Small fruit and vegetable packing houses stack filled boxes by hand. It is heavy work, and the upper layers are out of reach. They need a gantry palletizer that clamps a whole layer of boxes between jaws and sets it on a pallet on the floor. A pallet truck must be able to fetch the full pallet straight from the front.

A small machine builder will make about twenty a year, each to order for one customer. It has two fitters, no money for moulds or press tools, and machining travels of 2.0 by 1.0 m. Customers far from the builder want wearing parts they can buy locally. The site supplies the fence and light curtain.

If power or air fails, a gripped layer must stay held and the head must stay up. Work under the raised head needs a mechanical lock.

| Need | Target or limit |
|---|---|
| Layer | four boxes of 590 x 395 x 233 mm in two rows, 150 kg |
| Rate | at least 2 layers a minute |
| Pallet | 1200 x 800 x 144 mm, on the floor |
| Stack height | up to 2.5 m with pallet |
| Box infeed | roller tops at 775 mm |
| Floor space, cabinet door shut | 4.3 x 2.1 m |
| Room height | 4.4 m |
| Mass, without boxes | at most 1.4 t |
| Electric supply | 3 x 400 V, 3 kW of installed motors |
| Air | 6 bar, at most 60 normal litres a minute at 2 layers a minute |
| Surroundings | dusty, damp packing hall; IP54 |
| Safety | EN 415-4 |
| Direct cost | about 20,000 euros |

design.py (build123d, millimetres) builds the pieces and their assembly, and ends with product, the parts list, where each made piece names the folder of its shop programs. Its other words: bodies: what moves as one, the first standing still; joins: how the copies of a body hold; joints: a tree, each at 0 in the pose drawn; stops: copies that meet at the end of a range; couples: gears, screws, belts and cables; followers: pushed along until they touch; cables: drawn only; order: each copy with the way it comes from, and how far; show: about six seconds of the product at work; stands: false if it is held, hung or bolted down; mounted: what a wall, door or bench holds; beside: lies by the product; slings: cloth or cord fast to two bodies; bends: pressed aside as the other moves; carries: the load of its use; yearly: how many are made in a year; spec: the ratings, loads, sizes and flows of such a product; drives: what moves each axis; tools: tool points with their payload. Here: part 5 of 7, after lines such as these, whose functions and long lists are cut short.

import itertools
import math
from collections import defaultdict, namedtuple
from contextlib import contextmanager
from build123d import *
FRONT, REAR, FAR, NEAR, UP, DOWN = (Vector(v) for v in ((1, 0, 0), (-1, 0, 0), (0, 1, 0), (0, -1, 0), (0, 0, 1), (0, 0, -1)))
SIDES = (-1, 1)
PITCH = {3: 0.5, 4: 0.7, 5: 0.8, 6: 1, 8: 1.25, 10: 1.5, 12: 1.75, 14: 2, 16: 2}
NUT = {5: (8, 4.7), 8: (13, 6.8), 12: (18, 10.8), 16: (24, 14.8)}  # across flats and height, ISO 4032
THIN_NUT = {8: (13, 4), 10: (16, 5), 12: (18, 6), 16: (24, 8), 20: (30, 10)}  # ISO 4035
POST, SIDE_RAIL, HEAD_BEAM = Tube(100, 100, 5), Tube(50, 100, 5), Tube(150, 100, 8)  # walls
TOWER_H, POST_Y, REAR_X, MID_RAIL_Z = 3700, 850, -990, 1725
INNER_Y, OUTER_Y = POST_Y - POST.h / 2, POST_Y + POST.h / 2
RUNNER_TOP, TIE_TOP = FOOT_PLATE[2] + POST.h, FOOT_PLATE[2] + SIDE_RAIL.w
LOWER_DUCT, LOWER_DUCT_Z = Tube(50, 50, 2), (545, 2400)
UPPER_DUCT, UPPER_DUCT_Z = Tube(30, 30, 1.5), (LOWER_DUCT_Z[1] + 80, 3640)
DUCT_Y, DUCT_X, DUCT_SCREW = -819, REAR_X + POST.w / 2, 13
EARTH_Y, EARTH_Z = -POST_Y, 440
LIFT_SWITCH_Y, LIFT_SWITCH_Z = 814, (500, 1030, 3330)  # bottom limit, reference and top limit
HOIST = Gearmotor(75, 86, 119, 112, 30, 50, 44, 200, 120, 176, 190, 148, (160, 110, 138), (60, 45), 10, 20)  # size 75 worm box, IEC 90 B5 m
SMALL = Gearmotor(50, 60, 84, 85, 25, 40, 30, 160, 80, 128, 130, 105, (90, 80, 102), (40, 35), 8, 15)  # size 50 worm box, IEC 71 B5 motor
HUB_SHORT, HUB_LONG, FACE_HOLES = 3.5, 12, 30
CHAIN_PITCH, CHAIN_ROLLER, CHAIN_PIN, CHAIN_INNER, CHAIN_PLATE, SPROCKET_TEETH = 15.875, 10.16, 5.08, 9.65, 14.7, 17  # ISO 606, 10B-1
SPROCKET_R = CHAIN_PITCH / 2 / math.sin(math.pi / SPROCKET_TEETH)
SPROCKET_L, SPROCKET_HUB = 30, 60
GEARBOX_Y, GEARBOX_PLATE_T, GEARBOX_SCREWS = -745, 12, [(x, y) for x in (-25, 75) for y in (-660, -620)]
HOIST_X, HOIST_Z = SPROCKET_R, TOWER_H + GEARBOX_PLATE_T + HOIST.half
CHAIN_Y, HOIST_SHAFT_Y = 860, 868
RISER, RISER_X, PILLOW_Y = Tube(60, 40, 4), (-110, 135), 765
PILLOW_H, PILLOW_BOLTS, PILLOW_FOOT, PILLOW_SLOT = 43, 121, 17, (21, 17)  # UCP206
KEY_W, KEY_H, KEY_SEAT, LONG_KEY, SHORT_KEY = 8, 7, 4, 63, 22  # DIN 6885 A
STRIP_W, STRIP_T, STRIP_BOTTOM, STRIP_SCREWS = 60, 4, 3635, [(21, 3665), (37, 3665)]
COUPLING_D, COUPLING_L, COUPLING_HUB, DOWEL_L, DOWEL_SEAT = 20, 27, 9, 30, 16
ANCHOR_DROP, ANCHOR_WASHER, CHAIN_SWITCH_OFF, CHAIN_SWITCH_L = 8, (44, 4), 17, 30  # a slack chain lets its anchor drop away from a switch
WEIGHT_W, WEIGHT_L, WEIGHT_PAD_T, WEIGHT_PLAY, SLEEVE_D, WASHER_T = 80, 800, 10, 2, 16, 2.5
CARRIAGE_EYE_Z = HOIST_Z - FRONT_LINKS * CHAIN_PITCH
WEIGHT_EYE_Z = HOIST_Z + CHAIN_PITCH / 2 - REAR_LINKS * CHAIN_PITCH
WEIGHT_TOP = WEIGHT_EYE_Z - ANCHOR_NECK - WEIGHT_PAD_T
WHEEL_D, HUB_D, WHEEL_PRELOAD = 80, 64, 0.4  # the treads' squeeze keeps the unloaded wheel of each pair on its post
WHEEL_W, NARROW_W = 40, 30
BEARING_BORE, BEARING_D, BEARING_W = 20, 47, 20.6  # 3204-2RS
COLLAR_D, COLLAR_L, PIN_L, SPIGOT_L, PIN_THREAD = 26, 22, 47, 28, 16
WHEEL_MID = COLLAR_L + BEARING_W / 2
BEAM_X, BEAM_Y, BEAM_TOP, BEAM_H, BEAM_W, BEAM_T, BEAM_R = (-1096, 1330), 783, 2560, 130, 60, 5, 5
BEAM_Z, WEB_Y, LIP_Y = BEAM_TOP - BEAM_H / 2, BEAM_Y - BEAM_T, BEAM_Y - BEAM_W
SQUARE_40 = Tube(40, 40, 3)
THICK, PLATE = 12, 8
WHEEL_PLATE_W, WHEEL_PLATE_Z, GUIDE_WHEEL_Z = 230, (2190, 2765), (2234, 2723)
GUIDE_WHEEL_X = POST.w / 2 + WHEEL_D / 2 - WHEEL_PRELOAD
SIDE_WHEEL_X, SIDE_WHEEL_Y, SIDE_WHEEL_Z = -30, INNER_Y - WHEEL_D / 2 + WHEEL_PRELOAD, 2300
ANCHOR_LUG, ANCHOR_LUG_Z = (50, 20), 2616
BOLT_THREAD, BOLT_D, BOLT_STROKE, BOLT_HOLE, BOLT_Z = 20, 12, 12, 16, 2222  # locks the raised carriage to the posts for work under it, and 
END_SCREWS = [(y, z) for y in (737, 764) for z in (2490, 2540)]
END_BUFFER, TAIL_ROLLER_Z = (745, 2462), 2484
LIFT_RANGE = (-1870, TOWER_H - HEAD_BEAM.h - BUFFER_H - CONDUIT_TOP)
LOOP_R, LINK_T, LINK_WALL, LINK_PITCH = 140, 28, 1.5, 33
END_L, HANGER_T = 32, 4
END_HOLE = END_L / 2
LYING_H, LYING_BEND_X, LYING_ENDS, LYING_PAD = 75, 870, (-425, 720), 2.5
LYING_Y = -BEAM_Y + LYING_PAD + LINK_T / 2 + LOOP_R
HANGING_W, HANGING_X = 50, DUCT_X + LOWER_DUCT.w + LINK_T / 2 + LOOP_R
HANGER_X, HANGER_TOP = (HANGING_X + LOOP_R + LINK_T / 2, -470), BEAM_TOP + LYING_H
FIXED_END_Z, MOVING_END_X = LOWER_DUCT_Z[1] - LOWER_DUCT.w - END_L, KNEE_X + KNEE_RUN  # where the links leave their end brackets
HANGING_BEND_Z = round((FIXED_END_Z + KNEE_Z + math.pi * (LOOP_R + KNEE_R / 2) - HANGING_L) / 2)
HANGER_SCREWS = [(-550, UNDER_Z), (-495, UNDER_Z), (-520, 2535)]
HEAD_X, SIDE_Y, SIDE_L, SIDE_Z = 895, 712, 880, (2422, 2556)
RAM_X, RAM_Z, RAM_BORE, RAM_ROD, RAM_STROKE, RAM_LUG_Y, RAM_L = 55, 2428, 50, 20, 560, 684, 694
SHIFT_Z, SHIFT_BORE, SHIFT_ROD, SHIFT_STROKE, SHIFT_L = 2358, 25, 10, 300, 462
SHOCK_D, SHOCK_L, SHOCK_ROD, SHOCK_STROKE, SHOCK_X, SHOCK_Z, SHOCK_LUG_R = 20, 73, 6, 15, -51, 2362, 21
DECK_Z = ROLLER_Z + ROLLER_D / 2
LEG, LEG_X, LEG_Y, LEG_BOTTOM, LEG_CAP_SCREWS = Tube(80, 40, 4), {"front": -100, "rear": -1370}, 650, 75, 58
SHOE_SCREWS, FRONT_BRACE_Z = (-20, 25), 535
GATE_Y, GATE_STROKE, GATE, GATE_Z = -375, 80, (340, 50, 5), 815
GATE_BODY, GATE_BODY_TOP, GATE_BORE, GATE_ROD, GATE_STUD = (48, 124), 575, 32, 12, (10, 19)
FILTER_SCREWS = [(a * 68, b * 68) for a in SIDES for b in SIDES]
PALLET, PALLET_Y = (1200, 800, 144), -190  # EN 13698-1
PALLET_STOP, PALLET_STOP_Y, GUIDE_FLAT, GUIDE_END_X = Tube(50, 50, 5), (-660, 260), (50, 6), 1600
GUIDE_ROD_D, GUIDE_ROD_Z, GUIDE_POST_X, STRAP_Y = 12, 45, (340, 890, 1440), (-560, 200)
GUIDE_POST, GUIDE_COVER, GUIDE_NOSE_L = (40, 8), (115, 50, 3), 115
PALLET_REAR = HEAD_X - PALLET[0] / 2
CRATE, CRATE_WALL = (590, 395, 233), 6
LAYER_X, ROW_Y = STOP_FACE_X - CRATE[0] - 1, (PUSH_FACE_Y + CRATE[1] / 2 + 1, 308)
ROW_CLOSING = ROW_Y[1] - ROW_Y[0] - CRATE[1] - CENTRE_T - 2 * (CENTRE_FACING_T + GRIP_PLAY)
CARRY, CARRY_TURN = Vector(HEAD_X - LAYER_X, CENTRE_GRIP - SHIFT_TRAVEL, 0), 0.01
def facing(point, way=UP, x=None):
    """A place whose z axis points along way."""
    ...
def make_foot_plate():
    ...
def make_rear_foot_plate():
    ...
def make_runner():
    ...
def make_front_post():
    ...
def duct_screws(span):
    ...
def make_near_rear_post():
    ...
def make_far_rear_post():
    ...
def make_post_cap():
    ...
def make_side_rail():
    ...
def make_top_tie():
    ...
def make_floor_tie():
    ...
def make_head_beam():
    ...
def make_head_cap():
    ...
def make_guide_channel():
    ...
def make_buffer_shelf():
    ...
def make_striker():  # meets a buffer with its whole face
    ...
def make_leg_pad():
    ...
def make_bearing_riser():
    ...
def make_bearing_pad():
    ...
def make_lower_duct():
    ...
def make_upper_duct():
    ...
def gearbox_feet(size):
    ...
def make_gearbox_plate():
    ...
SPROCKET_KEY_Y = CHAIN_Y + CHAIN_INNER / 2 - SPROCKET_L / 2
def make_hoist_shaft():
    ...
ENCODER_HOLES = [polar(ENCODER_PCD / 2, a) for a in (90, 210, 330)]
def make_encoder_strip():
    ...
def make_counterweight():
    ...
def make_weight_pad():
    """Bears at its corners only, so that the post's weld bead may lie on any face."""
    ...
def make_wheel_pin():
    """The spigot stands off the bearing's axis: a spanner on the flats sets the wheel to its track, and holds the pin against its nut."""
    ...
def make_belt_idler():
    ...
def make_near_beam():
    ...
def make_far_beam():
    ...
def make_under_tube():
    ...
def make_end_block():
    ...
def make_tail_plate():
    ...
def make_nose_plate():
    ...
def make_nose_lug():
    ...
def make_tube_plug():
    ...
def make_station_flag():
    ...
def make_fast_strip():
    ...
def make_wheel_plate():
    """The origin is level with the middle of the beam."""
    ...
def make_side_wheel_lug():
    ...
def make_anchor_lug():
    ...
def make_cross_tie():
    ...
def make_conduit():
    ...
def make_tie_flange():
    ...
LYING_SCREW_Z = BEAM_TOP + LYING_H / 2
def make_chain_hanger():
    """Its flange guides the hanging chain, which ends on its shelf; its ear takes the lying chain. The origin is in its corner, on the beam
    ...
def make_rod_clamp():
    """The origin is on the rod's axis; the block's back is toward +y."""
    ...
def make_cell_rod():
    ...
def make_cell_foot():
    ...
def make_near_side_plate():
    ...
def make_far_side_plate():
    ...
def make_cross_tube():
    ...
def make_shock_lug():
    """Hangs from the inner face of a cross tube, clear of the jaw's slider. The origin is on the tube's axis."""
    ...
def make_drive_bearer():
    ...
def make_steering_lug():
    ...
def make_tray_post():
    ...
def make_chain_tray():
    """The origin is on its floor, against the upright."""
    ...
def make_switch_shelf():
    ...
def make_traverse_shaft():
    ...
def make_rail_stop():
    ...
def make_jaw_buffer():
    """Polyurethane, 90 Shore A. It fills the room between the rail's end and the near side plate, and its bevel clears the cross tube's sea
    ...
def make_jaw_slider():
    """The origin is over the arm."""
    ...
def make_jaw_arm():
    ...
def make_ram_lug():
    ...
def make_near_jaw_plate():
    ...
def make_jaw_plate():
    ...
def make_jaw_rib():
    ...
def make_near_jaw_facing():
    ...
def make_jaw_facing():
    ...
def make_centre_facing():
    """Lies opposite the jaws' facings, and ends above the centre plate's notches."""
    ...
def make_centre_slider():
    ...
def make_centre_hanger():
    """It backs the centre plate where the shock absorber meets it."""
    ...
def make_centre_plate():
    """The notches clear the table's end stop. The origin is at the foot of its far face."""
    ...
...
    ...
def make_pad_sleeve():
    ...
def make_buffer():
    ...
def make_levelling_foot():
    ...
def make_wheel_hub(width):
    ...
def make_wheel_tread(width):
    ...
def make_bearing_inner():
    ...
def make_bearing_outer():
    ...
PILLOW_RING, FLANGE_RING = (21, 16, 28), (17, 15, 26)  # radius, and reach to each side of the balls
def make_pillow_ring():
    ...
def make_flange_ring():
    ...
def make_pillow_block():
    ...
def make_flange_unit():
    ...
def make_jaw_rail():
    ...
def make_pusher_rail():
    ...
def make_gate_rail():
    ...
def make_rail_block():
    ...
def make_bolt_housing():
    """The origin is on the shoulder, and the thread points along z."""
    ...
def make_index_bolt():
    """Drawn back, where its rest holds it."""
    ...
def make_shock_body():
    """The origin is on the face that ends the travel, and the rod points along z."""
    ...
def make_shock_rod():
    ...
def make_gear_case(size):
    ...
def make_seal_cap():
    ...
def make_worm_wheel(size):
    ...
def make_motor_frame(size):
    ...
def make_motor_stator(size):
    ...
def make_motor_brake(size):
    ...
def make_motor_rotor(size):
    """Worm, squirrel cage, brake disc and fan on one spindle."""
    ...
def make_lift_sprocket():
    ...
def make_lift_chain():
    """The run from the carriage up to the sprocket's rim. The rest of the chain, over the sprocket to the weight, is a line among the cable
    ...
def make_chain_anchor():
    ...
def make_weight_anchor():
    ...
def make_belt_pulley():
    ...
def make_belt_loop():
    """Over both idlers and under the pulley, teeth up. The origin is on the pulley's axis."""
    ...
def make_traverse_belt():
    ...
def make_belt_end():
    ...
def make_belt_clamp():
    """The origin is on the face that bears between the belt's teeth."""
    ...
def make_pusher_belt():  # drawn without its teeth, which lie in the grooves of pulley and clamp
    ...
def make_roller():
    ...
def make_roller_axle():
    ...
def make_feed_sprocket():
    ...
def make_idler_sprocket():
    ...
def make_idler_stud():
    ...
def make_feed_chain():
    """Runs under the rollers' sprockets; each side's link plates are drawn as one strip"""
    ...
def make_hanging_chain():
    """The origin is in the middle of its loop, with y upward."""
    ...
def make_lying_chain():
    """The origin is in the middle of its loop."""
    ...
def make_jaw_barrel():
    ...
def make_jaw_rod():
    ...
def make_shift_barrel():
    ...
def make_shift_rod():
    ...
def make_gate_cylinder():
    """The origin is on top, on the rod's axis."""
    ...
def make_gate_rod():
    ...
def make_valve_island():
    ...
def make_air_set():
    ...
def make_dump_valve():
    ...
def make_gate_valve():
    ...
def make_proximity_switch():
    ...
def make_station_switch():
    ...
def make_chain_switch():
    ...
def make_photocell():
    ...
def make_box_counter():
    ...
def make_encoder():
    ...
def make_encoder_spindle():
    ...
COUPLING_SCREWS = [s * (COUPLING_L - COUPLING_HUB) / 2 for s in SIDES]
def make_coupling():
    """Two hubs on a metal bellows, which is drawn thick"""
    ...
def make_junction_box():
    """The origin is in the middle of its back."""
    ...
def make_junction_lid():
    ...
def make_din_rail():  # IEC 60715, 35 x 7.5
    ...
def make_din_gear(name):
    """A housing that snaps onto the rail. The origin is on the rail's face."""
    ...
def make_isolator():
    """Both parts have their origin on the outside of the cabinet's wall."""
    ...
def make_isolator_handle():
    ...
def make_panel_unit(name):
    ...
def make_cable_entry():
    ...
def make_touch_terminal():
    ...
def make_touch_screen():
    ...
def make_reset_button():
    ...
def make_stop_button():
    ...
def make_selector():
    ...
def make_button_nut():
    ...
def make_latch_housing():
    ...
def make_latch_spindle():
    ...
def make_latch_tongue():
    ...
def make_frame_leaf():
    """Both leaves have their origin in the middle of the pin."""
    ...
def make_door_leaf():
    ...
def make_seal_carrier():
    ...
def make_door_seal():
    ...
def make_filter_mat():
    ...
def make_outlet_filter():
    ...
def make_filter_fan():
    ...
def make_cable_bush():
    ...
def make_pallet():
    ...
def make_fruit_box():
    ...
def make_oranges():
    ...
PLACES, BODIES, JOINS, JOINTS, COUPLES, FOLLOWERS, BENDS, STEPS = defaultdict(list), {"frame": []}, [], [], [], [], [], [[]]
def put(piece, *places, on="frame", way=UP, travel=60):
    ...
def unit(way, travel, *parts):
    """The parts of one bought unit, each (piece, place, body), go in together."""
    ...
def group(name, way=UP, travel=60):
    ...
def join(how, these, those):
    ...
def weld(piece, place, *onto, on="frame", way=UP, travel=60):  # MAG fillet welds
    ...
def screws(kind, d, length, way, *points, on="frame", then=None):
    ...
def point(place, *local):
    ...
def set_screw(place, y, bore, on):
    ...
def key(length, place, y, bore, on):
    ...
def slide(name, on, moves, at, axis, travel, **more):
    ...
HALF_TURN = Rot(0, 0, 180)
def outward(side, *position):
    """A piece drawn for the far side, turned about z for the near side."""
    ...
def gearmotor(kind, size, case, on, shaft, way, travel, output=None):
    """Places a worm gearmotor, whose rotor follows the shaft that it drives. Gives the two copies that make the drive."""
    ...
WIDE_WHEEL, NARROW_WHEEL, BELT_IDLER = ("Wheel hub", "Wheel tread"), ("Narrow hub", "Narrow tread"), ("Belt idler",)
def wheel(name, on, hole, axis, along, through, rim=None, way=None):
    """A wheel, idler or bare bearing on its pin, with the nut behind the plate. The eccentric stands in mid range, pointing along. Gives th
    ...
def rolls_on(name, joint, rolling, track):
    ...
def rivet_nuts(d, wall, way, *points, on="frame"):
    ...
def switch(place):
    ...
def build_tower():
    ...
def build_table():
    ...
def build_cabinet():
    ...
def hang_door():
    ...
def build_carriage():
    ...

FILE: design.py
def hang_chain(s, side):
    """The carriage's weight lays its lug on the anchor's washer, which is then close under the switch."""
    on, at = f"{side} anchor", Vector(2 * SPROCKET_R, s * CHAIN_Y, 0)
    under, over = (at + UP * (ANCHOR_LUG_Z + e * ANCHOR_LUG[1] / 2) for e in SIDES)
    with group(f"{side} chain", UP, 150):
        unit(UP, 60, *[(piece, at + UP * CARRIAGE_EYE_Z, on) for piece in ("Lift chain", "Chain anchor")])
        for k in (1, 0):
            put("Nut M12", over + UP * (ANCHOR_DROP + k * NUT[12][1]), on=on, way=DOWN, travel=100)
    put("Anchor washer", facing(under, DOWN), on=on, way=DOWN, travel=100)
    for k in range(2):
        put("Nut M12", facing(under + DOWN * (ANCHOR_WASHER[1] + k * NUT[12][1]), DOWN), on=on, way=DOWN, travel=100)
    slide(on, "carriage", on, under, DOWN, (0, ANCHOR_DROP), holds_by="load")


def hang_carriage(posts):
    """Once it is on its wheels, the index bolts hold it until the chains are on."""
    on = "carriage"
    for s in SIDES:
        side, out = "near" if s < 0 else "far", FAR * s
        for e in SIDES:
            for level, z in zip(("lower", "upper"), GUIDE_WHEEL_Z):
                name, hole = f"{side} {level} {'rear' if e < 0 else 'front'} wheel", (e * GUIDE_WHEEL_X, s * (BEAM_Y + THICK), z)
                rolls_on(name, "lift", wheel(name, on, hole, out, UP, THICK, WIDE_WHEEL, [out * 120]), posts[s])
        name, hole = f"{side} side wheel", (s * (SIDE_WHEEL_X - WHEEL_MID), s * SIDE_WHEEL_Y, SIDE_WHEEL_Z)
        rolls_on(name, "lift", wheel(name, on, hole, FRONT * s, UP, PLATE, NARROW_WHEEL, [FRONT * s * (SPIGOT_L + 2), out * -80]), posts[s])
        with group(f"{side} tail", REAR, 100):
            put("Tail plate", outward(s, BEAM_X[0] - PLATE / 2, s * LIP_Y, BEAM_Z), on=on)
            wheel(f"{side} tail roller", on, (BEAM_X[0], s * POST_Y, TAIL_ROLLER_Z), FRONT, UP, PLATE)
        screws("Button", 8, 16, REAR, *[(BEAM_X[0] - PLATE, s * y, z) for y, z in END_SCREWS], on=on)
        hang_chain(s, side)
    slide("lift", "frame", on, (0, 0, BEAM_Z), UP, LIFT_RANGE)

def build_hoist():
    for s in SIDES:
        on, top = "near weight" if s < 0 else "far weight", Vector(0, s * CHAIN_Y, WEIGHT_TOP)
        with group(on, UP, TOWER_H - WEIGHT_TOP + WEIGHT_L + 60):
            put("Counterweight", outward(s, 0, s * POST_Y, WEIGHT_TOP), on=on)
            for face, way in ((top + DOWN * WEIGHT_L, DOWN), (top, UP)):
                put("Pad sleeve", facing(face, way), on=on, way=way)
                put("Weight pad", outward(s, 0, s * POST_Y, face.Z + way.Z * WEIGHT_PAD_T / 2), on=on, way=way)
            put("Washer M12", facing(top + DOWN * (WEIGHT_L + WEIGHT_PAD_T), DOWN), on=on, way=DOWN)
            screws("Cap", 12, 30, DOWN, top + DOWN * (WEIGHT_L + WEIGHT_PAD_T + WASHER_T), on=on)
            put("Weight anchor", (0, s * CHAIN_Y, WEIGHT_EYE_Z), on=on)
        slide(on, "frame", on, top, UP, [-z for z in LIFT_RANGE[::-1]])
        COUPLES.append({"follows": on, "drive": "lift", "ratio": -1, "cable": True})  # by the roller chain
    on, axis = "hoist shaft", facing((HOIST_X, 0, HOIST_Z), FRONT, DOWN)
    case, output, pillow = Pos(HOIST_X, GEARBOX_Y, HOIST_Z), axis * Pos(0, GEARBOX_Y, 0), Pos(HOIST_X, PILLOW_Y, HOIST_Z) * HALF_TURN
    with group("hoist", [REAR * 20, UP * 200]):
        join("press", put("Hoist shaft", axis, on=on), put("Dowel", facing(point(axis, 0, DOWEL_SEAT - HOIST_SHAFT_Y, 0), NEAR), on=on, way=NEAR, travel=30))
        key(LONG_KEY, axis, GEARBOX_Y, HOIST.bore, on)
        drive = gearmotor("Hoist", HOIST, case, "frame", on, NEAR, 260, output)
        set_screw(output, (HOIST.width + HUB_LONG) / 2, HOIST.bore, on)
        join("press", put("Seal cap", facing(point(case, HOIST.half, 0, HOIST.centres), FRONT), way=FRONT, travel=20), ["Hoist gear case-1"])
        put("Gearbox plate", (HOIST_X, GEARBOX_Y, TOWER_H + GEARBOX_PLATE_T / 2), way=DOWN)
        screws("Sunk", 10, 25, DOWN, *[(HOIST_X + x, GEARBOX_Y + y, TOWER_H) for x, y in gearbox_feet(HOIST)])
        unit(FAR, 160, ("Pillow block", pillow, "frame"), ("Pillow ring", pillow, on))
        set_screw(pillow, PILLOW_RING[2] - 6, HOIST.bore, on)
        for s in SIDES:
            sprocket = axis * outward(s, 0, s * CHAIN_Y, 0)
            key(SHORT_KEY, axis, s * SPROCKET_KEY_Y, HOIST.bore, on)
            put("Lift sprocket", sprocket, on=on, way=FAR * s, travel=80)
            set_screw(sprocket, CHAIN_INNER / 2 - SPROCKET_L + 8, HOIST.bore, on)
    screws("Cap", 8, 20, UP, *[(x, y, TOWER_H + GEARBOX_PLATE_T) for x, y in GEARBOX_SCREWS])
    bolts = [Vector(HOIST_X + s * PILLOW_BOLTS / 2, PILLOW_Y, HOIST_Z - PILLOW_H + PILLOW_FOOT) for s in SIDES]
    put("Washer M14", *bolts, travel=100)
    screws("Cap", 14, 35, UP, *[p + UP * WASHER_T for p in bolts])
    face = Vector(HOIST_X, -OUTER_Y - STRIP_T, HOIST_Z)
    coupling = axis * Pos(0, -HOIST_SHAFT_Y - 2 - COUPLING_L / 2, 0)
    put("Coupling", coupling, on=on, way=NEAR)
    with group("encoder", NEAR):
        put("Encoder strip", face + FAR * (STRIP_T / 2))
        unit(NEAR, 60, ("Encoder", face, "frame"), ("Encoder spindle", face, on))
        screws("Cap", 3, 8, FAR, *[face + (x, STRIP_T, z) for x, z in ENCODER_HOLES])
    screws("Button", 5, 10, NEAR, *[(x, face.Y, z) for x, z in STRIP_SCREWS])
    screws("Set", 4, 6, FRONT, *[point(coupling, 0, y, COUPLING_D / 2) for y in COUPLING_SCREWS], on=on)
    COUPLES.append({"follows": on, "drive": "lift", "ratio": -360 / (SPROCKET_TEETH * CHAIN_PITCH), "cable": True})  # by both roller chains
    return drive


def fit_cable_ways():
    for piece, section, span in (("Lower duct", LOWER_DUCT, LOWER_DUCT_Z), ("Upper duct", UPPER_DUCT, UPPER_DUCT_Z)):
        put(piece, (DUCT_X + section.w / 2, DUCT_Y, span[0]), way=FRONT)
        screws("Button", 5, 8, FRONT, *[(DUCT_X + section.wall, DUCT_Y, z) for z in duct_screws(span)])
    rivet_nuts(4, ["Lower duct-1"], FRONT, *[(DUCT_X + LOWER_DUCT.w, DUCT_Y + s * END_HOLE, FIXED_END_Z + END_HOLE) for s in SIDES])
    screws("Button", 5, 8, FRONT, (DUCT_X, EARTH_Y, EARTH_Z))
    put("Chain hanger", (HANGER_X[0], -BEAM_Y, BEAM_Z), on="carriage", way=NEAR, travel=150)
    for length, places in ((16, HANGER_SCREWS[:2]), (10, HANGER_SCREWS[2:])):
        screws("Button", 5, length, NEAR, *[(x, -BEAM_Y - HANGER_T, z) for x, z in places], on="carriage")
    inside = LOOP_R + LINK_T / 2 - LINK_WALL
    put("Hanging chain", facing((HANGING_X, DUCT_Y, HANGING_BEND_Z), NEAR, FRONT), way=NEAR, travel=150)
    screws("Button", 4, 12, FRONT, *[(HANGING_X - inside, DUCT_Y + s * END_HOLE, FIXED_END_Z + END_HOLE) for s in SIDES])
    screws("Button", 4, 6, UP, *[(MOVING_END_X + END_HOLE, DUCT_Y + s * END_HOLE, HANGER_TOP + LINK_WALL) for s in SIDES], on="carriage")
    put("Lying chain", (LYING_BEND_X, LYING_Y, LYING_SCREW_Z), on="carriage", way="threaded")
    screws("Button", 4, 8, FAR, *[(LYING_ENDS[0] + END_HOLE, LYING_Y - inside, LYING_SCREW_Z + s * END_HOLE) for s in SIDES], on="carriage")
    screws("Button", 4, 6, NEAR, *[(LYING_ENDS[1] + END_HOLE, LYING_Y + inside, LYING_SCREW_Z + s * END_HOLE) for s in SIDES], on="trolley")
    for z in LIFT_SWITCH_Z:
        switch(Pos(DUCT_X, LIFT_SWITCH_Y, z))


def build_pallet_guide():
    stop = put("Pallet stop", (PALLET_REAR, 0, 0))
    flat = weld("Guide flat", (PALLET_REAR, GUIDE_ROD_Y - 4 - GUIDE_FLAT[0], 0), stop, way=FRONT)
    back = GUIDE_ROD_Y - GUIDE_ROD_D / 2
    stands = [weld("Guide post", (x, back, 0), flat) for x in GUIDE_POST_X]
    weld("Guide nose", (GUIDE_END_X, back - SQUARE_40.w / 2, GUIDE_FLAT[1] + SQUARE_40.h / 2), flat)
    weld("Guide rod", (PALLET_REAR, GUIDE_ROD_Y, GUIDE_ROD_Z), *stands)
    weld("Guide cover", (GUIDE_POST_X[-1] + GUIDE_POST[0] / 2, GUIDE_ROD_Y, GUIDE_TOP + GUIDE_COVER[2] / 2), stands[-1])
    for y in STRAP_Y:
        weld("Guide strap", (SIDE_RAIL.h / 2, y, 0), stop, way=REAR)


def load_boxes():
    length, wide, high = CRATE
    pallet = put("Pallet", (HEAD_X, PALLET_Y, 0), way=FRONT, travel=1400)
    for e in SIDES:
        for s in SIDES:
            x, y, below = HEAD_X + e * (length + 1) / 2, PALLET_Y + s * (wide + 1) / 2, pallet
            for layer in range(3):
                box = put("Fruit box", (x, y, PALLET[2] + layer * high), travel=300)
                join("rests", box, below)
                below = box
            join("rests", put("Oranges", (x, y, PALLET[2] + 2 * high + CRATE_WALL), travel=300), box)
    for row, y in zip(("near row", "far row"), ROW_Y):
        for e in SIDES:
            x = LAYER_X + e * (length + 1) / 2
            box = put("Fruit box", (x, y, DECK_Z), on=row, travel=300)
            join("rests", put("Oranges", (x, y, DECK_Z + CRATE_WALL), on=row, travel=300), box)
    middle = Vector(LAYER_X, 0, DECK_Z) + CARRY / 2
    JOINTS.append({"name": "layer", "type": "turn-slide", "on": "frame", "moves": "near row", "at": list(middle + UP.cross(CARRY) / math.radians(CARRY_TURN)), "axis": list(UP),
                   "range": {"slide": [0, 300], "turn": [0, 2]}, "after": {"layer.slide": 300}, "loose": True})
    slide("far row", "near row", "far row", (LAYER_X, ROW_Y[1], DECK_Z), NEAR, (0, ROW_CLOSING), loose=True)


POSTS = build_tower()
with group("table", REAR, 1300):
    FEED_DRIVE, PUSH_DRIVE, GATE_DRIVE = build_table()
screws("Cap", 8, 16, UP, *[(x, s * LEG_Y, LEG_BOTTOM) for x in SHOE_SCREWS for s in SIDES])
build_cabinet()
hang_door()
with group("carriage", FRONT, 1300):
    TRAVERSE_DRIVE, RAMS, SHIFTS = build_carriage()
hang_carriage(POSTS)
HOIST_DRIVE = build_hoist()
fit_cable_ways()
with group("pallet guide", FRONT, 200):
    build_pallet_guide()
screws("Cap", 5, 10, FRONT, *[(SIDE_RAIL.h / 2 + STRAP_T, y, TIE_TOP - SIDE_RAIL.w / 2) for y in STRAP_Y])
load_boxes()

if __name__ == "__main__":
    assembly = Compound(children=[
        *[at * piece for piece in [make_runner()] for at in PLACES["Runner"]],  # Runner
        *[at * piece for piece in [make_foot_plate()] for at in PLACES["Foot plate"]],  # Foot plate
        *[at * piece for piece in [make_rear_foot_plate()] for at in PLACES["Rear foot plate"]],  # Rear foot plate
        *[at * piece for piece in [make_near_rear_post()] for at in PLACES["Near rear post"]],  # Near rear post
        *[at * piece for piece in [make_front_post()] for at in PLACES["Front post"]],  # Front post
        *[at * piece for piece in [make_post_cap()] for at in PLACES["Post cap"]],  # Post cap
        *[at * piece for piece in [make_side_rail()] for at in PLACES["Side rail"]],  # Side rail
        *[at * piece for piece in [make_guide_channel()] for at in PLACES["Guide channel"]],  # Guide channel
        *[at * piece for piece in [make_buffer_shelf()] for at in PLACES["Buffer shelf"]],  # Buffer shelf
        *[at * piece for piece in [make_floor_tie()] for at in PLACES["Floor tie"]],  # Floor tie
        *[at * piece for piece in [make_top_tie()] for at in PLACES["Top tie"]],  # Top tie
        *[at * piece for piece in [make_head_beam()] for at in PLACES["Head beam"]],  # Head beam
        *[at * piece for piece in [make_head_cap()] for at in PLACES["Head cap"]],  # Head cap
        *[at * piece for piece in [make_far_rear_post()] for at in PLACES["Far rear post"]],  # Far rear post
        *[at * piece for piece in [make_leg_pad()] for at in PLACES["Leg pad"]],  # Leg pad
        *[at * piece for piece in [make_bearing_riser()] for at in PLACES["Bearing riser"]],  # Bearing riser
        *[at * piece for piece in [make_bearing_pad()] for at in PLACES["Bearing pad"]],  # Bearing pad
        *[at * piece for piece in [make_buffer()] for at in PLACES["Buffer"]],  # Buffer
        *[at * piece for piece in [make_far_table_side()] for at in PLACES["Far table side"]],  # Far table side
        *[at * piece for piece in [make_guard_end()] for at in PLACES["Guard end"]],  # Guard end
        *[at * piece for piece in [make_stub_shaft()] for at in PLACES["Stub shaft"]],  # Stub shaft
        *[at * piece for piece in [make_key(LONG_KEY)] for at in PLACES["Key 8x7x63"]],  # Key 8x7x63
        *[at * piece for piece in [make_gear_case(SMALL)] for at in PLACES["Small gear case"]],  # Small gear case
        *[at * piece for piece in [make_motor_frame(SMALL)] for at in PLACES["Small motor frame"]],  # Small motor frame
        *[at * piece for piece in [make_motor_stator(SMALL)] for at in PLACES["Small stator"]],  # Small stator
        *[at * piece for piece in [make_motor_brake(SMALL)] for at in PLACES["Small brake"]],  # Small brake
        *[at * piece for piece in [make_motor_rotor(SMALL)] for at in PLACES["Small rotor"]],  # Small rotor
        *[at * piece for piece in [make_worm_wheel(SMALL)] for at in PLACES["Small worm wheel"]],  # Small worm wheel
        *[at * piece for piece in [make_key(SHORT_KEY)] for at in PLACES["Key 8x7x22"]],  # Key 8x7x22
        *[at * piece for piece in [make_feed_sprocket()] for at in PLACES["Feed sprocket"]],  # Feed sprocket
        *[at * piece for piece in [make_idler_sprocket()] for at in PLACES["Idler sprocket"]],  # Idler sprocket
        *[at * piece for piece in [make_idler_stud()] for at in PLACES["Idler stud"]],  # Idler stud
        *[at * piece for piece in [make_wear_strip()] for at in PLACES["Wear strip"]],  # Wear strip
        *[at * piece for piece in [make_rear_bearer()] for at in PLACES["Rear bearer"]],  # Rear bearer
        *[at * piece for piece in [make_bridge()] for at in PLACES["Bridge"]],  # Bridge
        *[at * piece for piece in [make_front_bearer()] for at in PLACES["Front bearer"]],  # Front bearer
        *[at * piece for piece in [make_pusher_shaft()] for at in PLACES["Pusher shaft"]],  # Pusher shaft
        *[at * piece for piece in [make_motor_plate()] for at in PLACES["Motor plate"]],  # Motor plate
        *[at * piece for piece in [make_spacer()] for at in PLACES["Spacer"]],  # Spacer
        *[at * piece for piece in [make_belt_pulley()] for at in PLACES["Belt pulley"]],  # Belt pulley
        *[at * piece for piece in [make_idler_arm()] for at in PLACES["Idler arm"]],  # Idler arm
        *[at * piece for piece in [make_belt_idler()] for at in PLACES["Belt idler"]],  # Belt idler
        *[at * piece for piece in [make_bearing_outer()] for at in PLACES["Bearing outer ring"]],  # Bearing outer ring
        *[at * piece for piece in [make_bearing_inner()] for at in PLACES["Bearing inner ring"]],  # Bearing inner ring
        *[at * piece for piece in [make_hub_circlip()] for at in PLACES["Hub circlip"]],  # Hub circlip
        *[at * piece for piece in [make_wheel_pin()] for at in PLACES["Wheel pin"]],  # Wheel pin
        *[at * piece for piece in [make_pin_circlip()] for at in PLACES["Pin circlip"]],  # Pin circlip
        *[at * piece for piece in [make_nut(16)] for at in PLACES["Nut M16"]],  # Nut M16
        *[at * piece for piece in [make_pusher_belt()] for at in PLACES["Pusher belt"]],  # Pusher belt
        *[at * piece for piece in [make_pusher_rail()] for at in PLACES["Pusher rail"]],  # Pusher rail
        *[at * piece for piece in [make_rail_block()] for at in PLACES["Rail block"]],  # Rail block
        *[at * piece for piece in [make_rail_stop()] for at in PLACES["Rail stop"]],  # Rail stop
        *[at * piece for piece in [make_jaw_buffer()] for at in PLACES["Jaw buffer"]],  # Jaw buffer
        *[at * piece for piece in [make_belt_saddle()] for at in PLACES["Belt saddle"]],  # Belt saddle
        *[at * piece for piece in [make_pusher_sled()] for at in PLACES["Pusher sled"]],  # Pusher sled
        *[at * piece for piece in [make_pusher_finger()] for at in PLACES["Pusher finger"]],  # Pusher finger
        *[at * piece for piece in [make_pusher_bar()] for at in PLACES["Pusher bar"]],  # Pusher bar
        *[at * piece for piece in [make_proximity_switch()] for at in PLACES["Proximity switch"]],  # Proximity switch
        *[at * piece for piece in [make_nut(8)] for at in PLACES["Nut M8"]],  # Nut M8
        *[at * piece for piece in [make_roller()] for at in PLACES["Roller"]],  # Roller
        *[at * piece for piece in [make_roller_axle()] for at in PLACES["Roller axle"]],  # Roller axle
        *[at * piece for piece in [make_feed_chain()] for at in PLACES["Feed chain"]],  # Feed chain
        *[at * piece for piece in [make_near_table_side()] for at in PLACES["Near table side"]],  # Near table side
        *[at * piece for piece in [make_cable_bush()] for at in PLACES["Cable bush"]],  # Cable bush
        *[at * piece for piece in [make_front_leg()] for at in PLACES["Front leg"]],  # Front leg
        *[at * piece for piece in [make_front_brace()] for at in PLACES["Front brace"]],  # Front brace
        *[at * piece for piece in [make_leg_cap()] for at in PLACES["Leg cap"]],  # Leg cap
        *[at * piece for piece in [make_leg_shoe()] for at in PLACES["Leg shoe"]],  # Leg shoe
        *[at * piece for piece in [make_leg_brace()] for at in PLACES["Leg brace"]],  # Leg brace
        *[at * piece for piece in [make_rear_leg()] for at in PLACES["Rear leg"]],  # Rear leg
        *[at * piece for piece in [make_leg_sole()] for at in PLACES["Leg sole"]],  # Leg sole
        *[at * piece for piece in [make_levelling_foot()] for at in PLACES["Levelling foot"]],  # Levelling foot
        *[at * piece for piece in [make_box_counter()] for at in PLACES["Box counter"]],  # Box counter
        *[at * piece for piece in [make_air_set()] for at in PLACES["Air set"]],  # Air set
        *[at * piece for piece in [make_dump_valve()] for at in PLACES["Dump valve"]],  # Dump valve
        *[at * piece for piece in [make_gate_valve()] for at in PLACES["Gate valve"]],  # Gate valve
        *[at * piece for piece in [make_end_stop()] for at in PLACES["End stop"]],  # End stop
        *[at * piece for piece in [make_stop_bar()] for at in PLACES["Stop bar"]],  # Stop bar
        *[at * piece for piece in [make_chain_guard()] for at in PLACES["Chain guard"]],  # Chain guard
        *[at * piece for piece in [make_guard_wall()] for at in PLACES["Guard wall"]],  # Guard wall
        *[at * piece for piece in [make_junction_box()] for at in PLACES["Junction box"]],  # Junction box
        *[at * piece for piece in [make_junction_lid()] for at in PLACES["Junction lid"]],  # Junction lid
        *[at * piece for piece in [make_tail_tube()] for at in PLACES["Tail tube"]],  # Tail tube
        *[at * piece for piece in [make_stand_stay()] for at in PLACES["Stand stay"]],  # Stand stay
        *[at * piece for piece in [make_stand_leg()] for at in PLACES["Stand leg"]],  # Stand leg
        *[at * piece for piece in [make_stand_sole()] for at in PLACES["Stand sole"]],  # Stand sole
        *[at * piece for piece in [make_stand_arm()] for at in PLACES["Stand arm"]],  # Stand arm
        *[at * piece for piece in [make_stand_bar()] for at in PLACES["Stand bar"]],  # Stand bar
        *[at * piece for piece in [make_stand_cap()] for at in PLACES["Stand cap"]],  # Stand cap
        *[at * piece for piece in [make_gate_pad()] for at in PLACES["Gate pad"]],  # Gate pad
        *[at * piece for piece in [make_rivet_nut(5)] for at in PLACES["Rivet nut M5"]],  # Rivet nut M5
        *[at * piece for piece in [make_rivet_nut(6)] for at in PLACES["Rivet nut M6"]],  # Rivet nut M6
        *[at * piece for piece in [make_gate_bracket()] for at in PLACES["Gate bracket"]],  # Gate bracket
        *[at * piece for piece in [make_gate_cylinder()] for at in PLACES["Gate cylinder"]],  # Gate cylinder
        *[at * piece for piece in [make_gate_rod()] for at in PLACES["Gate rod"]],  # Gate rod
        *[at * piece for piece in [make_gate()] for at in PLACES["Gate"]],  # Gate
        *[at * piece for piece in [make_gate_stem()] for at in PLACES["Gate stem"]],  # Gate stem
        *[at * piece for piece in [make_gate_foot()] for at in PLACES["Gate foot"]],  # Gate foot
        *[at * piece for piece in [make_gate_rail()] for at in PLACES["Gate rail"]],  # Gate rail
        *[at * piece for piece in [make_nut(10, THIN_NUT)] for at in PLACES["Thin nut M10"]],  # Thin nut M10
        *[at * piece for piece in [make_cabinet_wrap()] for at in PLACES["Cabinet wrap"]],  # Cabinet wrap
        *[at * piece for piece in [make_standoff()] for at in PLACES["Standoff"]],  # Standoff
        *[at * piece for piece in [make_clinch_nut()] for at in PLACES["Clinch nut"]],  # Clinch nut
        *[at * piece for piece in [make_cabinet_floor()] for at in PLACES["Cabinet floor"]],  # Cabinet floor
        *[at * piece for piece in [make_clinch_stud()] for at in PLACES["Clinch stud"]],  # Clinch stud
        *[at * piece for piece in [make_nut(5)] for at in PLACES["Nut M5"]],  # Nut M5
        *[at * piece for piece in [make_cabinet_roof()] for at in PLACES["Cabinet roof"]],  # Cabinet roof
        *[at * piece for piece in [make_cable_entry()] for at in PLACES["Cable entry"]],  # Cable entry
        *[at * piece for piece in [make_filter_fan()] for at in PLACES["Filter fan"]],  # Filter fan
        *[at * piece for piece in [make_filter_mat()] for at in PLACES["Filter fan mat"]],  # Filter fan mat
        *[at * piece for piece in [make_outlet_filter()] for at in PLACES["Outlet filter"]],  # Outlet filter
        *[at * piece for piece in [make_filter_mat()] for at in PLACES["Outlet filter mat"]],  # Outlet filter mat
        *[at * piece for piece in [make_gear_panel()] for at in PLACES["Gear panel"]],  # Gear panel
        *[at * piece for piece in [make_din_rail()] for at in PLACES["DIN rail"]],  # DIN rail
        *[at * piece for piece in [make_isolator()] for at in PLACES["Isolator"]],  # Isolator
        *[at * piece for piece in [make_isolator_handle()] for at in PLACES["Isolator handle"]],  # Isolator handle
        *[at * piece for piece in [make_din_gear("Breaker")] for at in PLACES["Breaker"]],  # Breaker
        *[at * piece for piece in [make_din_gear("Contactor")] for at in PLACES["Contactor"]],  # Contactor
        *[at * piece for piece in [make_din_gear("Terminal row")] for at in PLACES["Terminal row"]],  # Terminal row
        *[at * piece for piece in [make_din_gear("Power supply")] for at in PLACES["Power supply"]],  # Power supply
        *[at * piece for piece in [make_din_gear("PLC")] for at in PLACES["PLC"]],  # PLC
        *[at * piece for piece in [make_din_gear("Safety relay")] for at in PLACES["Safety relay"]],  # Safety relay
        *[at * piece for piece in [make_din_gear("Brake relays")] for at in PLACES["Brake relays"]],  # Brake relays
        *[at * piece for piece in [make_panel_unit("Hoist inverter")] for at in PLACES["Hoist inverter"]],  # Hoist inverter
        *[at * piece for piece in [make_panel_unit("Small inverter")] for at in PLACES["Small inverter"]],  # Small inverter
        *[at * piece for piece in [make_panel_unit("Brake resistor")] for at in PLACES["Brake resistor"]],  # Brake resistor
        *[at * piece for piece in [make_cabinet_door()] for at in PLACES["Cabinet door"]],  # Cabinet door
        *[at * piece for piece in [make_seal_carrier()] for at in PLACES["Seal carrier"]],  # Seal carrier
        *[at * piece for piece in [make_door_seal()] for at in PLACES["Door seal"]],  # Door seal
        *[at * piece for piece in [make_touch_terminal()] for at in PLACES["Touch terminal"]],  # Touch terminal
        *[at * piece for piece in [make_touch_screen()] for at in PLACES["Touch screen"]],  # Touch screen
        *[at * piece for piece in [make_reset_button()] for at in PLACES["Reset button"]],  # Reset button
        *[at * piece for piece in [make_stop_button()] for at in PLACES["Stop button"]],  # Stop button
        *[at * piece for piece in [make_selector()] for at in PLACES["Selector"]],  # Selector
        *[at * piece for piece in [make_button_nut()] for at in PLACES["Button nut"]],  # Button nut
        *[at * piece for piece in [make_latch_spindle()] for at in PLACES["Latch spindle"]],  # Latch spindle
        *[at * piece for piece in [make_latch_housing()] for at in PLACES["Latch housing"]],  # Latch housing
        *[at * piece for piece in [make_latch_tongue()] for at in PLACES["Latch tongue"]],  # Latch tongue
        *[at * piece for piece in [make_frame_leaf()] for at in PLACES["Frame leaf"]],  # Frame leaf
        *[at * piece for piece in [make_door_leaf()] for at in PLACES["Door leaf"]],  # Door leaf
        *[at * piece for piece in [make_cross_tube()] for at in PLACES["Cross tube"]],  # Cross tube
        *[at * piece for piece in [make_drive_bearer()] for at in PLACES["Drive bearer"]],  # Drive bearer
        *[at * piece for piece in [make_near_side_plate()] for at in PLACES["Near side plate"]],  # Near side plate
        *[at * piece for piece in [make_steering_lug()] for at in PLACES["Steering lug"]],  # Steering lug
        *[at * piece for piece in [make_striker()] for at in PLACES["Striker"]],  # Striker
        *[at * piece for piece in [make_shock_lug()] for at in PLACES["Shock lug"]],  # Shock lug
        *[at * piece for piece in [make_shock_body()] for at in PLACES["Shock body"]],  # Shock body
        *[at * piece for piece in [make_shock_rod()] for at in PLACES["Shock rod"]],  # Shock rod
        *[at * piece for piece in [make_nut(20, THIN_NUT)] for at in PLACES["Thin nut M20"]],  # Thin nut M20
        *[at * piece for piece in [make_far_side_plate()] for at in PLACES["Far side plate"]],  # Far side plate
        *[at * piece for piece in [make_jaw_rail()] for at in PLACES["Jaw rail"]],  # Jaw rail
        *[at * piece for piece in [make_jaw_slider()] for at in PLACES["Jaw slider"]],  # Jaw slider
        *[at * piece for piece in [make_jaw_arm()] for at in PLACES["Jaw arm"]],  # Jaw arm
        *[at * piece for piece in [make_ram_lug()] for at in PLACES["Ram lug"]],  # Ram lug
        *[at * piece for piece in [make_near_jaw_plate()] for at in PLACES["Near jaw plate"]],  # Near jaw plate
        *[at * piece for piece in [make_jaw_plate()] for at in PLACES["Jaw plate"]],  # Jaw plate
        *[at * piece for piece in [make_jaw_rib()] for at in PLACES["Jaw rib"]],  # Jaw rib
        *[at * piece for piece in [make_near_jaw_facing()] for at in PLACES["Near jaw facing"]],  # Near jaw facing
        *[at * piece for piece in [make_jaw_facing()] for at in PLACES["Jaw facing"]],  # Jaw facing
        *[at * piece for piece in [make_centre_slider()] for at in PLACES["Centre slider"]],  # Centre slider
        *[at * piece for piece in [make_centre_hanger()] for at in PLACES["Centre hanger"]],  # Centre hanger
        *[at * piece for piece in [make_centre_plate()] for at in PLACES["Centre plate"]],  # Centre plate
        *[at * piece for piece in [make_centre_facing()] for at in PLACES["Centre facing"]],  # Centre facing
        *[at * piece for piece in [make_shift_barrel()] for at in PLACES["Shift barrel"]],  # Shift barrel
        *[at * piece for piece in [make_shift_rod()] for at in PLACES["Shift rod"]],  # Shift rod
        *[at * piece for piece in [make_jaw_barrel()] for at in PLACES["Jaw barrel"]],  # Jaw barrel
        *[at * piece for piece in [make_jaw_rod()] for at in PLACES["Jaw rod"]],  # Jaw rod
        *[at * piece for piece in [make_nut(16, THIN_NUT)] for at in PLACES["Thin nut M16"]],  # Thin nut M16
        *[at * piece for piece in [make_traverse_shaft()] for at in PLACES["Traverse shaft"]],  # Traverse shaft
        *[at * piece for piece in [make_flange_unit()] for at in PLACES["Flange unit"]],  # Flange unit
        *[at * piece for piece in [make_flange_ring()] for at in PLACES["Flange ring"]],  # Flange ring
        *[at * piece for piece in [make_nut(12)] for at in PLACES["Nut M12"]],  # Nut M12
        *[at * piece for piece in [make_washer(12)] for at in PLACES["Washer M12"]],  # Washer M12
        *[at * piece for piece in [make_wheel_hub(WHEEL_W)] for at in PLACES["Wheel hub"]],  # Wheel hub
        *[at * piece for piece in [make_wheel_tread(WHEEL_W)] for at in PLACES["Wheel tread"]],  # Wheel tread
        *[at * piece for piece in [make_wheel_hub(NARROW_W)] for at in PLACES["Narrow hub"]],  # Narrow hub
        *[at * piece for piece in [make_wheel_tread(NARROW_W)] for at in PLACES["Narrow tread"]],  # Narrow tread
        *[at * piece for piece in [make_chain_tray()] for at in PLACES["Chain tray"]],  # Chain tray
        *[at * piece for piece in [make_tray_post()] for at in PLACES["Tray post"]],  # Tray post
        *[at * piece for piece in [make_valve_island()] for at in PLACES["Valve island"]],  # Valve island
        *[at * piece for piece in [make_switch_shelf()] for at in PLACES["Switch shelf"]],  # Switch shelf
        *[at * piece for piece in [make_station_switch()] for at in PLACES["Station switch"]],  # Station switch
        *[at * piece for piece in [make_near_beam()] for at in PLACES["Near beam"]],  # Near beam
        *[at * piece for piece in [make_under_tube()] for at in PLACES["Under tube"]],  # Under tube
        *[at * piece for piece in [make_end_block()] for at in PLACES["End block"]],  # End block

        *[at * piece for piece in [make_nose_lug()] for at in PLACES["Nose lug"]],  # Nose lug
        *[at * piece for piece in [make_tube_plug()] for at in PLACES["Tube plug"]],  # Tube plug
        *[at * piece for piece in [make_traverse_belt()] for at in PLACES["Traverse belt"]],  # Traverse belt
        *[at * piece for piece in [make_belt_loop()] for at in PLACES["Belt loop"]],  # Belt loop
        *[at * piece for piece in [make_belt_end()] for at in PLACES["Belt end"]],  # Belt end
        *[at * piece for piece in [make_belt_clamp()] for at in PLACES["Belt clamp"]],  # Belt clamp
        *[at * piece for piece in [make_wheel_plate()] for at in PLACES["Wheel plate"]],  # Wheel plate
        *[at * piece for piece in [make_anchor_lug()] for at in PLACES["Anchor lug"]],  # Anchor lug
        *[at * piece for piece in [make_side_wheel_lug()] for at in PLACES["Side wheel lug"]],  # Side wheel lug
        *[at * piece for piece in [make_index_bolt()] for at in PLACES["Index bolt"]],  # Index bolt
        *[at * piece for piece in [make_bolt_housing()] for at in PLACES["Bolt housing"]],  # Bolt housing
        *[at * piece for piece in [make_chain_switch()] for at in PLACES["Chain switch"]],  # Chain switch
        *[at * piece for piece in [make_nut(8, THIN_NUT)] for at in PLACES["Thin nut M8"]],  # Thin nut M8
        *[at * piece for piece in [make_nose_plate()] for at in PLACES["Nose plate"]],  # Nose plate
        *[at * piece for piece in [make_rod_clamp()] for at in PLACES["Rod clamp"]],  # Rod clamp
        *[at * piece for piece in [make_cell_rod()] for at in PLACES["Cell rod"]],  # Cell rod
        *[at * piece for piece in [make_cell_foot()] for at in PLACES["Cell foot"]],  # Cell foot
        *[at * piece for piece in [make_photocell()] for at in PLACES["Photocell"]],  # Photocell
        *[at * piece for piece in [make_nut(12, THIN_NUT)] for at in PLACES["Thin nut M12"]],  # Thin nut M12
        *[at * piece for piece in [make_far_beam()] for at in PLACES["Far beam"]],  # Far beam
        *[at * piece for piece in [make_station_flag()] for at in PLACES["Station flag"]],  # Station flag
        *[at * piece for piece in [make_fast_strip()] for at in PLACES["Fast strip"]],  # Fast strip
        *[at * piece for piece in [make_cross_tie()] for at in PLACES["Cross tie"]],  # Cross tie
        *[at * piece for piece in [make_conduit()] for at in PLACES["Conduit"]],  # Conduit
        *[at * piece for piece in [make_tie_flange()] for at in PLACES["Tie flange"]],  # Tie flange
        *[at * piece for piece in [make_tail_plate()] for at in PLACES["Tail plate"]],  # Tail plate
        *[at * piece for piece in [make_lift_chain()] for at in PLACES["Lift chain"]],  # Lift chain
        *[at * piece for piece in [make_chain_anchor()] for at in PLACES["Chain anchor"]],  # Chain anchor
        *[at * piece for piece in [make_anchor_washer()] for at in PLACES["Anchor washer"]],  # Anchor washer
        *[at * piece for piece in [make_counterweight()] for at in PLACES["Counterweight"]],  # Counterweight
        *[at * piece for piece in [make_pad_sleeve()] for at in PLACES["Pad sleeve"]],  # Pad sleeve
        *[at * piece for piece in [make_weight_pad()] for at in PLACES["Weight pad"]],  # Weight pad
        *[at * piece for piece in [make_weight_anchor()] for at in PLACES["Weight anchor"]],  # Weight anchor
        *[at * piece for piece in [make_hoist_shaft()] for at in PLACES["Hoist shaft"]],  # Hoist shaft
        *[at * piece for piece in [make_dowel()] for at in PLACES["Dowel"]],  # Dowel
        *[at * piece for piece in [make_coupling()] for at in PLACES["Coupling"]],  # Coupling
        *[at * piece for piece in [make_gear_case(HOIST)] for at in PLACES["Hoist gear case"]],  # Hoist gear case
        *[at * piece for piece in [make_motor_frame(HOIST)] for at in PLACES["Hoist motor frame"]],  # Hoist motor frame
        *[at * piece for piece in [make_motor_stator(HOIST)] for at in PLACES["Hoist stator"]],  # Hoist stator
        *[at * piece for piece in [make_motor_brake(HOIST)] for at in PLACES["Hoist brake"]],  # Hoist brake
        *[at * piece for piece in [make_motor_rotor(HOIST)] for at in PLACES["Hoist rotor"]],  # Hoist rotor
        *[at * piece for piece in [make_worm_wheel(HOIST)] for at in PLACES["Hoist worm wheel"]],  # Hoist worm wheel
        *[at * piece for piece in [make_seal_cap()] for at in PLACES["Seal cap"]],  # Seal cap
        *[at * piece for piece in [make_gearbox_plate()] for at in PLACES["Gearbox plate"]],  # Gearbox plate
        *[at * piece for piece in [make_pillow_block()] for at in PLACES["Pillow block"]],  # Pillow block
        *[at * piece for piece in [make_pillow_ring()] for at in PLACES["Pillow ring"]],  # Pillow ring
        *[at * piece for piece in [make_lift_sprocket()] for at in PLACES["Lift sprocket"]],  # Lift sprocket
        *[at * piece for piece in [make_washer(14)] for at in PLACES["Washer M14"]],  # Washer M14
        *[at * piece for piece in [make_encoder_strip()] for at in PLACES["Encoder strip"]],  # Encoder strip
        *[at * piece for piece in [make_encoder()] for at in PLACES["Encoder"]],  # Encoder
        *[at * piece for piece in [make_encoder_spindle()] for at in PLACES["Encoder spindle"]],  # Encoder spindle
        *[at * piece for piece in [make_lower_duct()] for at in PLACES["Lower duct"]],  # Lower duct
        *[at * piece for piece in [make_upper_duct()] for at in PLACES["Upper duct"]],  # Upper duct
        *[at * piece for piece in [make_rivet_nut(4)] for at in PLACES["Rivet nut M4"]],  # Rivet nut M4
        *[at * piece for piece in [make_chain_hanger()] for at in PLACES["Chain hanger"]],  # Chain hanger
        *[at * piece for piece in [make_hanging_chain()] for at in PLACES["Hanging chain"]],  # Hanging chain
        *[at * piece for piece in [make_lying_chain()] for at in PLACES["Lying chain"]],  # Lying chain
        *[at * piece for piece in [make_pallet_stop()] for at in PLACES["Pallet stop"]],  # Pallet stop
        *[at * piece for piece in [make_guide_flat()] for at in PLACES["Guide flat"]],  # Guide flat
        *[at * piece for piece in [make_guide_post()] for at in PLACES["Guide post"]],  # Guide post
        *[at * piece for piece in [make_guide_rod()] for at in PLACES["Guide rod"]],  # Guide rod
        *[at * piece for piece in [make_guide_nose()] for at in PLACES["Guide nose"]],  # Guide nose
        *[at * piece for piece in [make_guide_cover()] for at in PLACES["Guide cover"]],  # Guide cover
        *[at * piece for piece in [make_guide_strap()] for at in PLACES["Guide strap"]],  # Guide strap
        *[at * piece for piece in [make_pallet()] for at in PLACES["Pallet"]],  # Pallet
        *[at * piece for piece in [make_fruit_box()] for at in PLACES["Fruit box"]],  # Fruit box
        *[at * piece for piece in [make_oranges()] for at in PLACES["Oranges"]],  # Oranges
        *[at * piece for piece in [make_screw("Button", 4, 6)] for at in PLACES["Button screw M4x6"]],  # Button screw M4x6
        *[at * piece for piece in [make_screw("Button", 4, 8)] for at in PLACES["Button screw M4x8"]],  # Button screw M4x8
        *[at * piece for piece in [make_screw("Button", 4, 10)] for at in PLACES["Button screw M4x10"]],  # Button screw M4x10
        *[at * piece for piece in [make_screw("Button", 4, 12)] for at in PLACES["Button screw M4x12"]],  # Button screw M4x12
        *[at * piece for piece in [make_screw("Button", 4, 16)] for at in PLACES["Button screw M4x16"]],  # Button screw M4x16
        *[at * piece for piece in [make_screw("Button", 5, 8)] for at in PLACES["Button screw M5x8"]],  # Button screw M5x8
        *[at * piece for piece in [make_screw("Button", 5, 10)] for at in PLACES["Button screw M5x10"]],  # Button screw M5x10
        *[at * piece for piece in [make_screw("Button", 5, 12)] for at in PLACES["Button screw M5x12"]],  # Button screw M5x12
        *[at * piece for piece in [make_screw("Button", 5, 16)] for at in PLACES["Button screw M5x16"]],  # Button screw M5x16
        *[at * piece for piece in [make_screw("Button", 6, 8)] for at in PLACES["Button screw M6x8"]],  # Button screw M6x8
        *[at * piece for piece in [make_screw("Button", 6, 12)] for at in PLACES["Button screw M6x12"]],  # Button screw M6x12
        *[at * piece for piece in [make_screw("Button", 6, 16)] for at in PLACES["Button screw M6x16"]],  # Button screw M6x16
        *[at * piece for piece in [make_screw("Button", 6, 20)] for at in PLACES["Button screw M6x20"]],  # Button screw M6x20
        *[at * piece for piece in [make_screw("Button", 8, 12)] for at in PLACES["Button screw M8x12"]],  # Button screw M8x12
        *[at * piece for piece in [make_screw("Button", 8, 16)] for at in PLACES["Button screw M8x16"]],  # Button screw M8x16
        *[at * piece for piece in [make_screw("Button", 10, 16)] for at in PLACES["Button screw M10x16"]],  # Button screw M10x16
        *[at * piece for piece in [make_screw("Button", 10, 25)] for at in PLACES["Button screw M10x25"]],  # Button screw M10x25
        *[at * piece for piece in [make_screw("Cap", 3, 8)] for at in PLACES["Cap screw M3x8"]],  # Cap screw M3x8
        *[at * piece for piece in [make_screw("Cap", 4, 25)] for at in PLACES["Cap screw M4x25"]],  # Cap screw M4x25
        *[at * piece for piece in [make_screw("Cap", 4, 35)] for at in PLACES["Cap screw M4x35"]],  # Cap screw M4x35
        *[at * piece for piece in [make_screw("Cap", 5, 10)] for at in PLACES["Cap screw M5x10"]],  # Cap screw M5x10
        *[at * piece for piece in [make_screw("Cap", 5, 12)] for at in PLACES["Cap screw M5x12"]],  # Cap screw M5x12
        *[at * piece for piece in [make_screw("Cap", 5, 16)] for at in PLACES["Cap screw M5x16"]],  # Cap screw M5x16
        *[at * piece for piece in [make_screw("Cap", 5, 25)] for at in PLACES["Cap screw M5x25"]],  # Cap screw M5x25
        *[at * piece for piece in [make_screw("Cap", 5, 40)] for at in PLACES["Cap screw M5x40"]],  # Cap screw M5x40
        *[at * piece for piece in [make_screw("Cap", 6, 20)] for at in PLACES["Cap screw M6x20"]],  # Cap screw M6x20
        *[at * piece for piece in [make_screw("Cap", 6, 25)] for at in PLACES["Cap screw M6x25"]],  # Cap screw M6x25
        *[at * piece for piece in [make_screw("Cap", 6, 45)] for at in PLACES["Cap screw M6x45"]],  # Cap screw M6x45
        *[at * piece for piece in [make_screw("Cap", 8, 16)] for at in PLACES["Cap screw M8x16"]],  # Cap screw M8x16
        *[at * piece for piece in [make_screw("Cap", 8, 20)] for at in PLACES["Cap screw M8x20"]],  # Cap screw M8x20
        *[at * piece for piece in [make_screw("Cap", 8, 55)] for at in PLACES["Cap screw M8x55"]],  # Cap screw M8x55
        *[at * piece for piece in [make_screw("Cap", 8, 65)] for at in PLACES["Cap screw M8x65"]],  # Cap screw M8x65
        *[at * piece for piece in [make_screw("Cap", 8, 90)] for at in PLACES["Cap screw M8x90"]],  # Cap screw M8x90
        *[at * piece for piece in [make_screw("Cap", 10, 20)] for at in PLACES["Cap screw M10x20"]],  # Cap screw M10x20
        *[at * piece for piece in [make_screw("Cap", 12, 30)] for at in PLACES["Cap screw M12x30"]],  # Cap screw M12x30
        *[at * piece for piece in [make_screw("Cap", 12, 35)] for at in PLACES["Cap screw M12x35"]],  # Cap screw M12x35
        *[at * piece for piece in [make_screw("Cap", 14, 35)] for at in PLACES["Cap screw M14x35"]],  # Cap screw M14x35
        *[at * piece for piece in [make_screw("Set", 4, 6)] for at in PLACES["Set screw M4x6"]],  # Set screw M4x6
        *[at * piece for piece in [make_screw("Set", 6, 10)] for at in PLACES["Set screw M6x10"]],  # Set screw M6x10
        *[at * piece for piece in [make_screw("Sunk", 5, 16)] for at in PLACES["Sunk screw M5x16"]],  # Sunk screw M5x16
        *[at * piece for piece in [make_screw("Sunk", 6, 16)] for at in PLACES["Sunk screw M6x16"]],  # Sunk screw M6x16
        *[at * piece for piece in [make_screw("Sunk", 6, 20)] for at in PLACES["Sunk screw M6x20"]],  # Sunk screw M6x20
        *[at * piece for piece in [make_screw("Sunk", 8, 25)] for at in PLACES["Sunk screw M8x25"]],  # Sunk screw M8x25
        *[at * piece for piece in [make_screw("Sunk", 10, 25)] for at in PLACES["Sunk screw M10x25"]],  # Sunk screw M10x25
    ])


GREY, YELLOW, ZINC, CREAM, BLACK = "#7d8588 paint", "#e6bd1e paint", "zinc steel", "#e6e6c8 paint", "#1e1e20 paint"
STEEL = "mild steel S235"


def made(material, finish, *names):
    return {name: {"folder": name.lower().replace(" ", "_"), "material": material, "finish": finish} for name in names}


def bought(name, material, finish, grams=None, threads=(), **more):
    return {"bought": name, "material": material, "finish": finish, **({"grams": grams} if grams else {}), **({"threads": list(threads)} if threads else {}), **more}


def thread(d, start, way, length, male=False, pitch=None):
    return {"male": male, "d": d, "pitch": pitch or PITCH[d], "from": list(start), "to": list(Vector(start) + way * length)}


def hub_screw(bore, y, r):
    return [thread(6, (r, y, 0), REAR, r - bore / 2)]


def gearmotor_pieces(kind, size, name, case, motor, grams):
    holes = [thread(size.screw, (x, y, -size.half), UP, 16) for x, y in gearbox_feet(size)]
    if size is SMALL:
        holes += [thread(8, (x, s * size.width / 2, z), FAR * -s, 15) for x, z in FACE_SCREWS for s in SIDES]
    return {f"{kind} gear case": bought(name, "aluminium A380", case, grams[0], holes),
            f"{kind} worm wheel": bought(name, "phosphor bronze", "steel", grams[1], hub_screw(size.bore, (size.width + HUB_LONG) / 2, size.hub / 2)),
            f"{kind} motor frame": bought(name, "aluminium A380", motor, grams[2]),
            f"{kind} stator": bought(name, "electrical steel M400-50A", "copper", grams[3]),
            f"{kind} rotor": bought(name, "steel C45", "steel", grams[4]),
            f"{kind} brake": bought(name, "steel C45", "blackened steel", grams[5])}


STANDARDS = {"Cap": "ISO4762", "Button": "ISO7380", "Sunk": "ISO10642", "Set": "ISO4026"}
DIN_NAMES = {"Breaker": "circuit breaker 3 x 400 V 10 A", "Contactor": "contactor 400 V 4 kW with mirror contact, coil 24 V", "Terminal row": "row of terminals 4 mm2 with earth terminals",
             "Power supply": "power supply 400 V to 24 V 5 A", "PLC": "PLC 24 V, 24 inputs, 16 outputs, counter input", "Safety relay": "two-channel safety relay 24 V, six outputs, feedback loop", "Brake relays": "brake rectifiers with relays 230 V 2 A"}
WHEEL_NAMES = {pair: f"guide wheel {WHEEL_D} x {width}, {load} kN, cast polyurethane 92 Shore A bonded to a steel hub with a seat {BEARING_D} N7"
               for pair, width, load in ((WIDE_WHEEL, WHEEL_W, 2.9), (NARROW_WHEEL, NARROW_W, 2.2))}
JAW_CYLINDER = f"air cylinder {RAM_BORE} x {RAM_STROKE}, 6 bar, cushioned, with outlet throttles, pilot-operated check valves and reed switches"
SHIFT_CYLINDER = f"air cylinder {SHIFT_BORE} x {SHIFT_STROKE}, 6 bar, cushioned, with inlet throttles and reed switches"
GATE_CYLINDER = f"compact air cylinder {GATE_BORE} x {GATE_STROKE}, 6 bar, with elastic cushions and outlet throttles"
ABSORBER = f"hydraulic shock absorber M20 x 1.5 with return spring and end stop, stroke {SHOCK_STROKE}, 25 J"
INDEX_BOLT = f"index bolt {BOLT_D}, M20 x 1.5, with spring and rest position, hardened"
BUTTON_THREAD = [thread(22, (0, 0, 0), DOWN, 16, True, 1)]
FILTERS = {"Filter fan": ("filter fan 24 V 8 W, 70 m3/h, with mat, IP54", 420), "Outlet filter": ("outlet grille 150 x 150 with mat, IP54", 160)}
FILTER_THREADS = [thread(4, (x, 0, z), FAR, 10) for x, z in FILTER_SCREWS]

PIECES = {
    **made(STEEL, GREY, "Foot plate", "Rear foot plate", "Runner", "Front post", "Near rear post", "Far rear post", "Post cap", "Side rail", "Top tie", "Floor tie", "Head beam", "Head cap", "Guide channel", "Buffer shelf", "Leg pad",
           "Bearing riser", "Bearing pad", "Gearbox plate", "Near table side", "Far table side", "Front leg", "Rear leg", "Leg cap", "Leg sole", "Leg shoe", "Leg brace", "Front brace",
           "Chain guard", "Guard wall", "Guard end", "Tail tube", "Gate pad", "Stand leg", "Stand sole", "Stand arm", "Stand bar", "Stand cap", "Stand stay", "Pusher sled", "Pusher finger", "Counterweight"),
    **made(STEEL, YELLOW, "Near beam", "Far beam", "Under tube", "End block", "Nose lug", "Tube plug", "Station flag", "Fast strip", "Cross tie", "Conduit", "Tie flange", "Near jaw plate", "Jaw plate"),
    **made(STEEL, ZINC, "Encoder strip", "Nose plate", "Tail plate", "Wheel plate", "Side wheel lug", "Anchor lug", "Striker", "Shock lug", "Chain hanger", "Near side plate", "Far side plate", "Cross tube",
           "Drive bearer", "Steering lug", "Tray post", "Chain tray", "Switch shelf", "Jaw slider", "Jaw arm", "Ram lug", "Centre slider", "Centre hanger", "Centre plate", "End stop", "Stop bar", "Rear bearer", "Front bearer",
           "Bridge", "Idler arm", "Motor plate", "Belt saddle", "Pusher bar", "Gate", "Gate stem", "Gate foot", "Jaw rib", "Cell rod"),
    **made(STEEL, BLACK, "Pallet stop", "Guide flat", "Guide post", "Guide rod", "Guide cover", "Guide nose", "Guide strap"),
    **made(STEEL, "#8fd0a0 paint", "Gate bracket"),
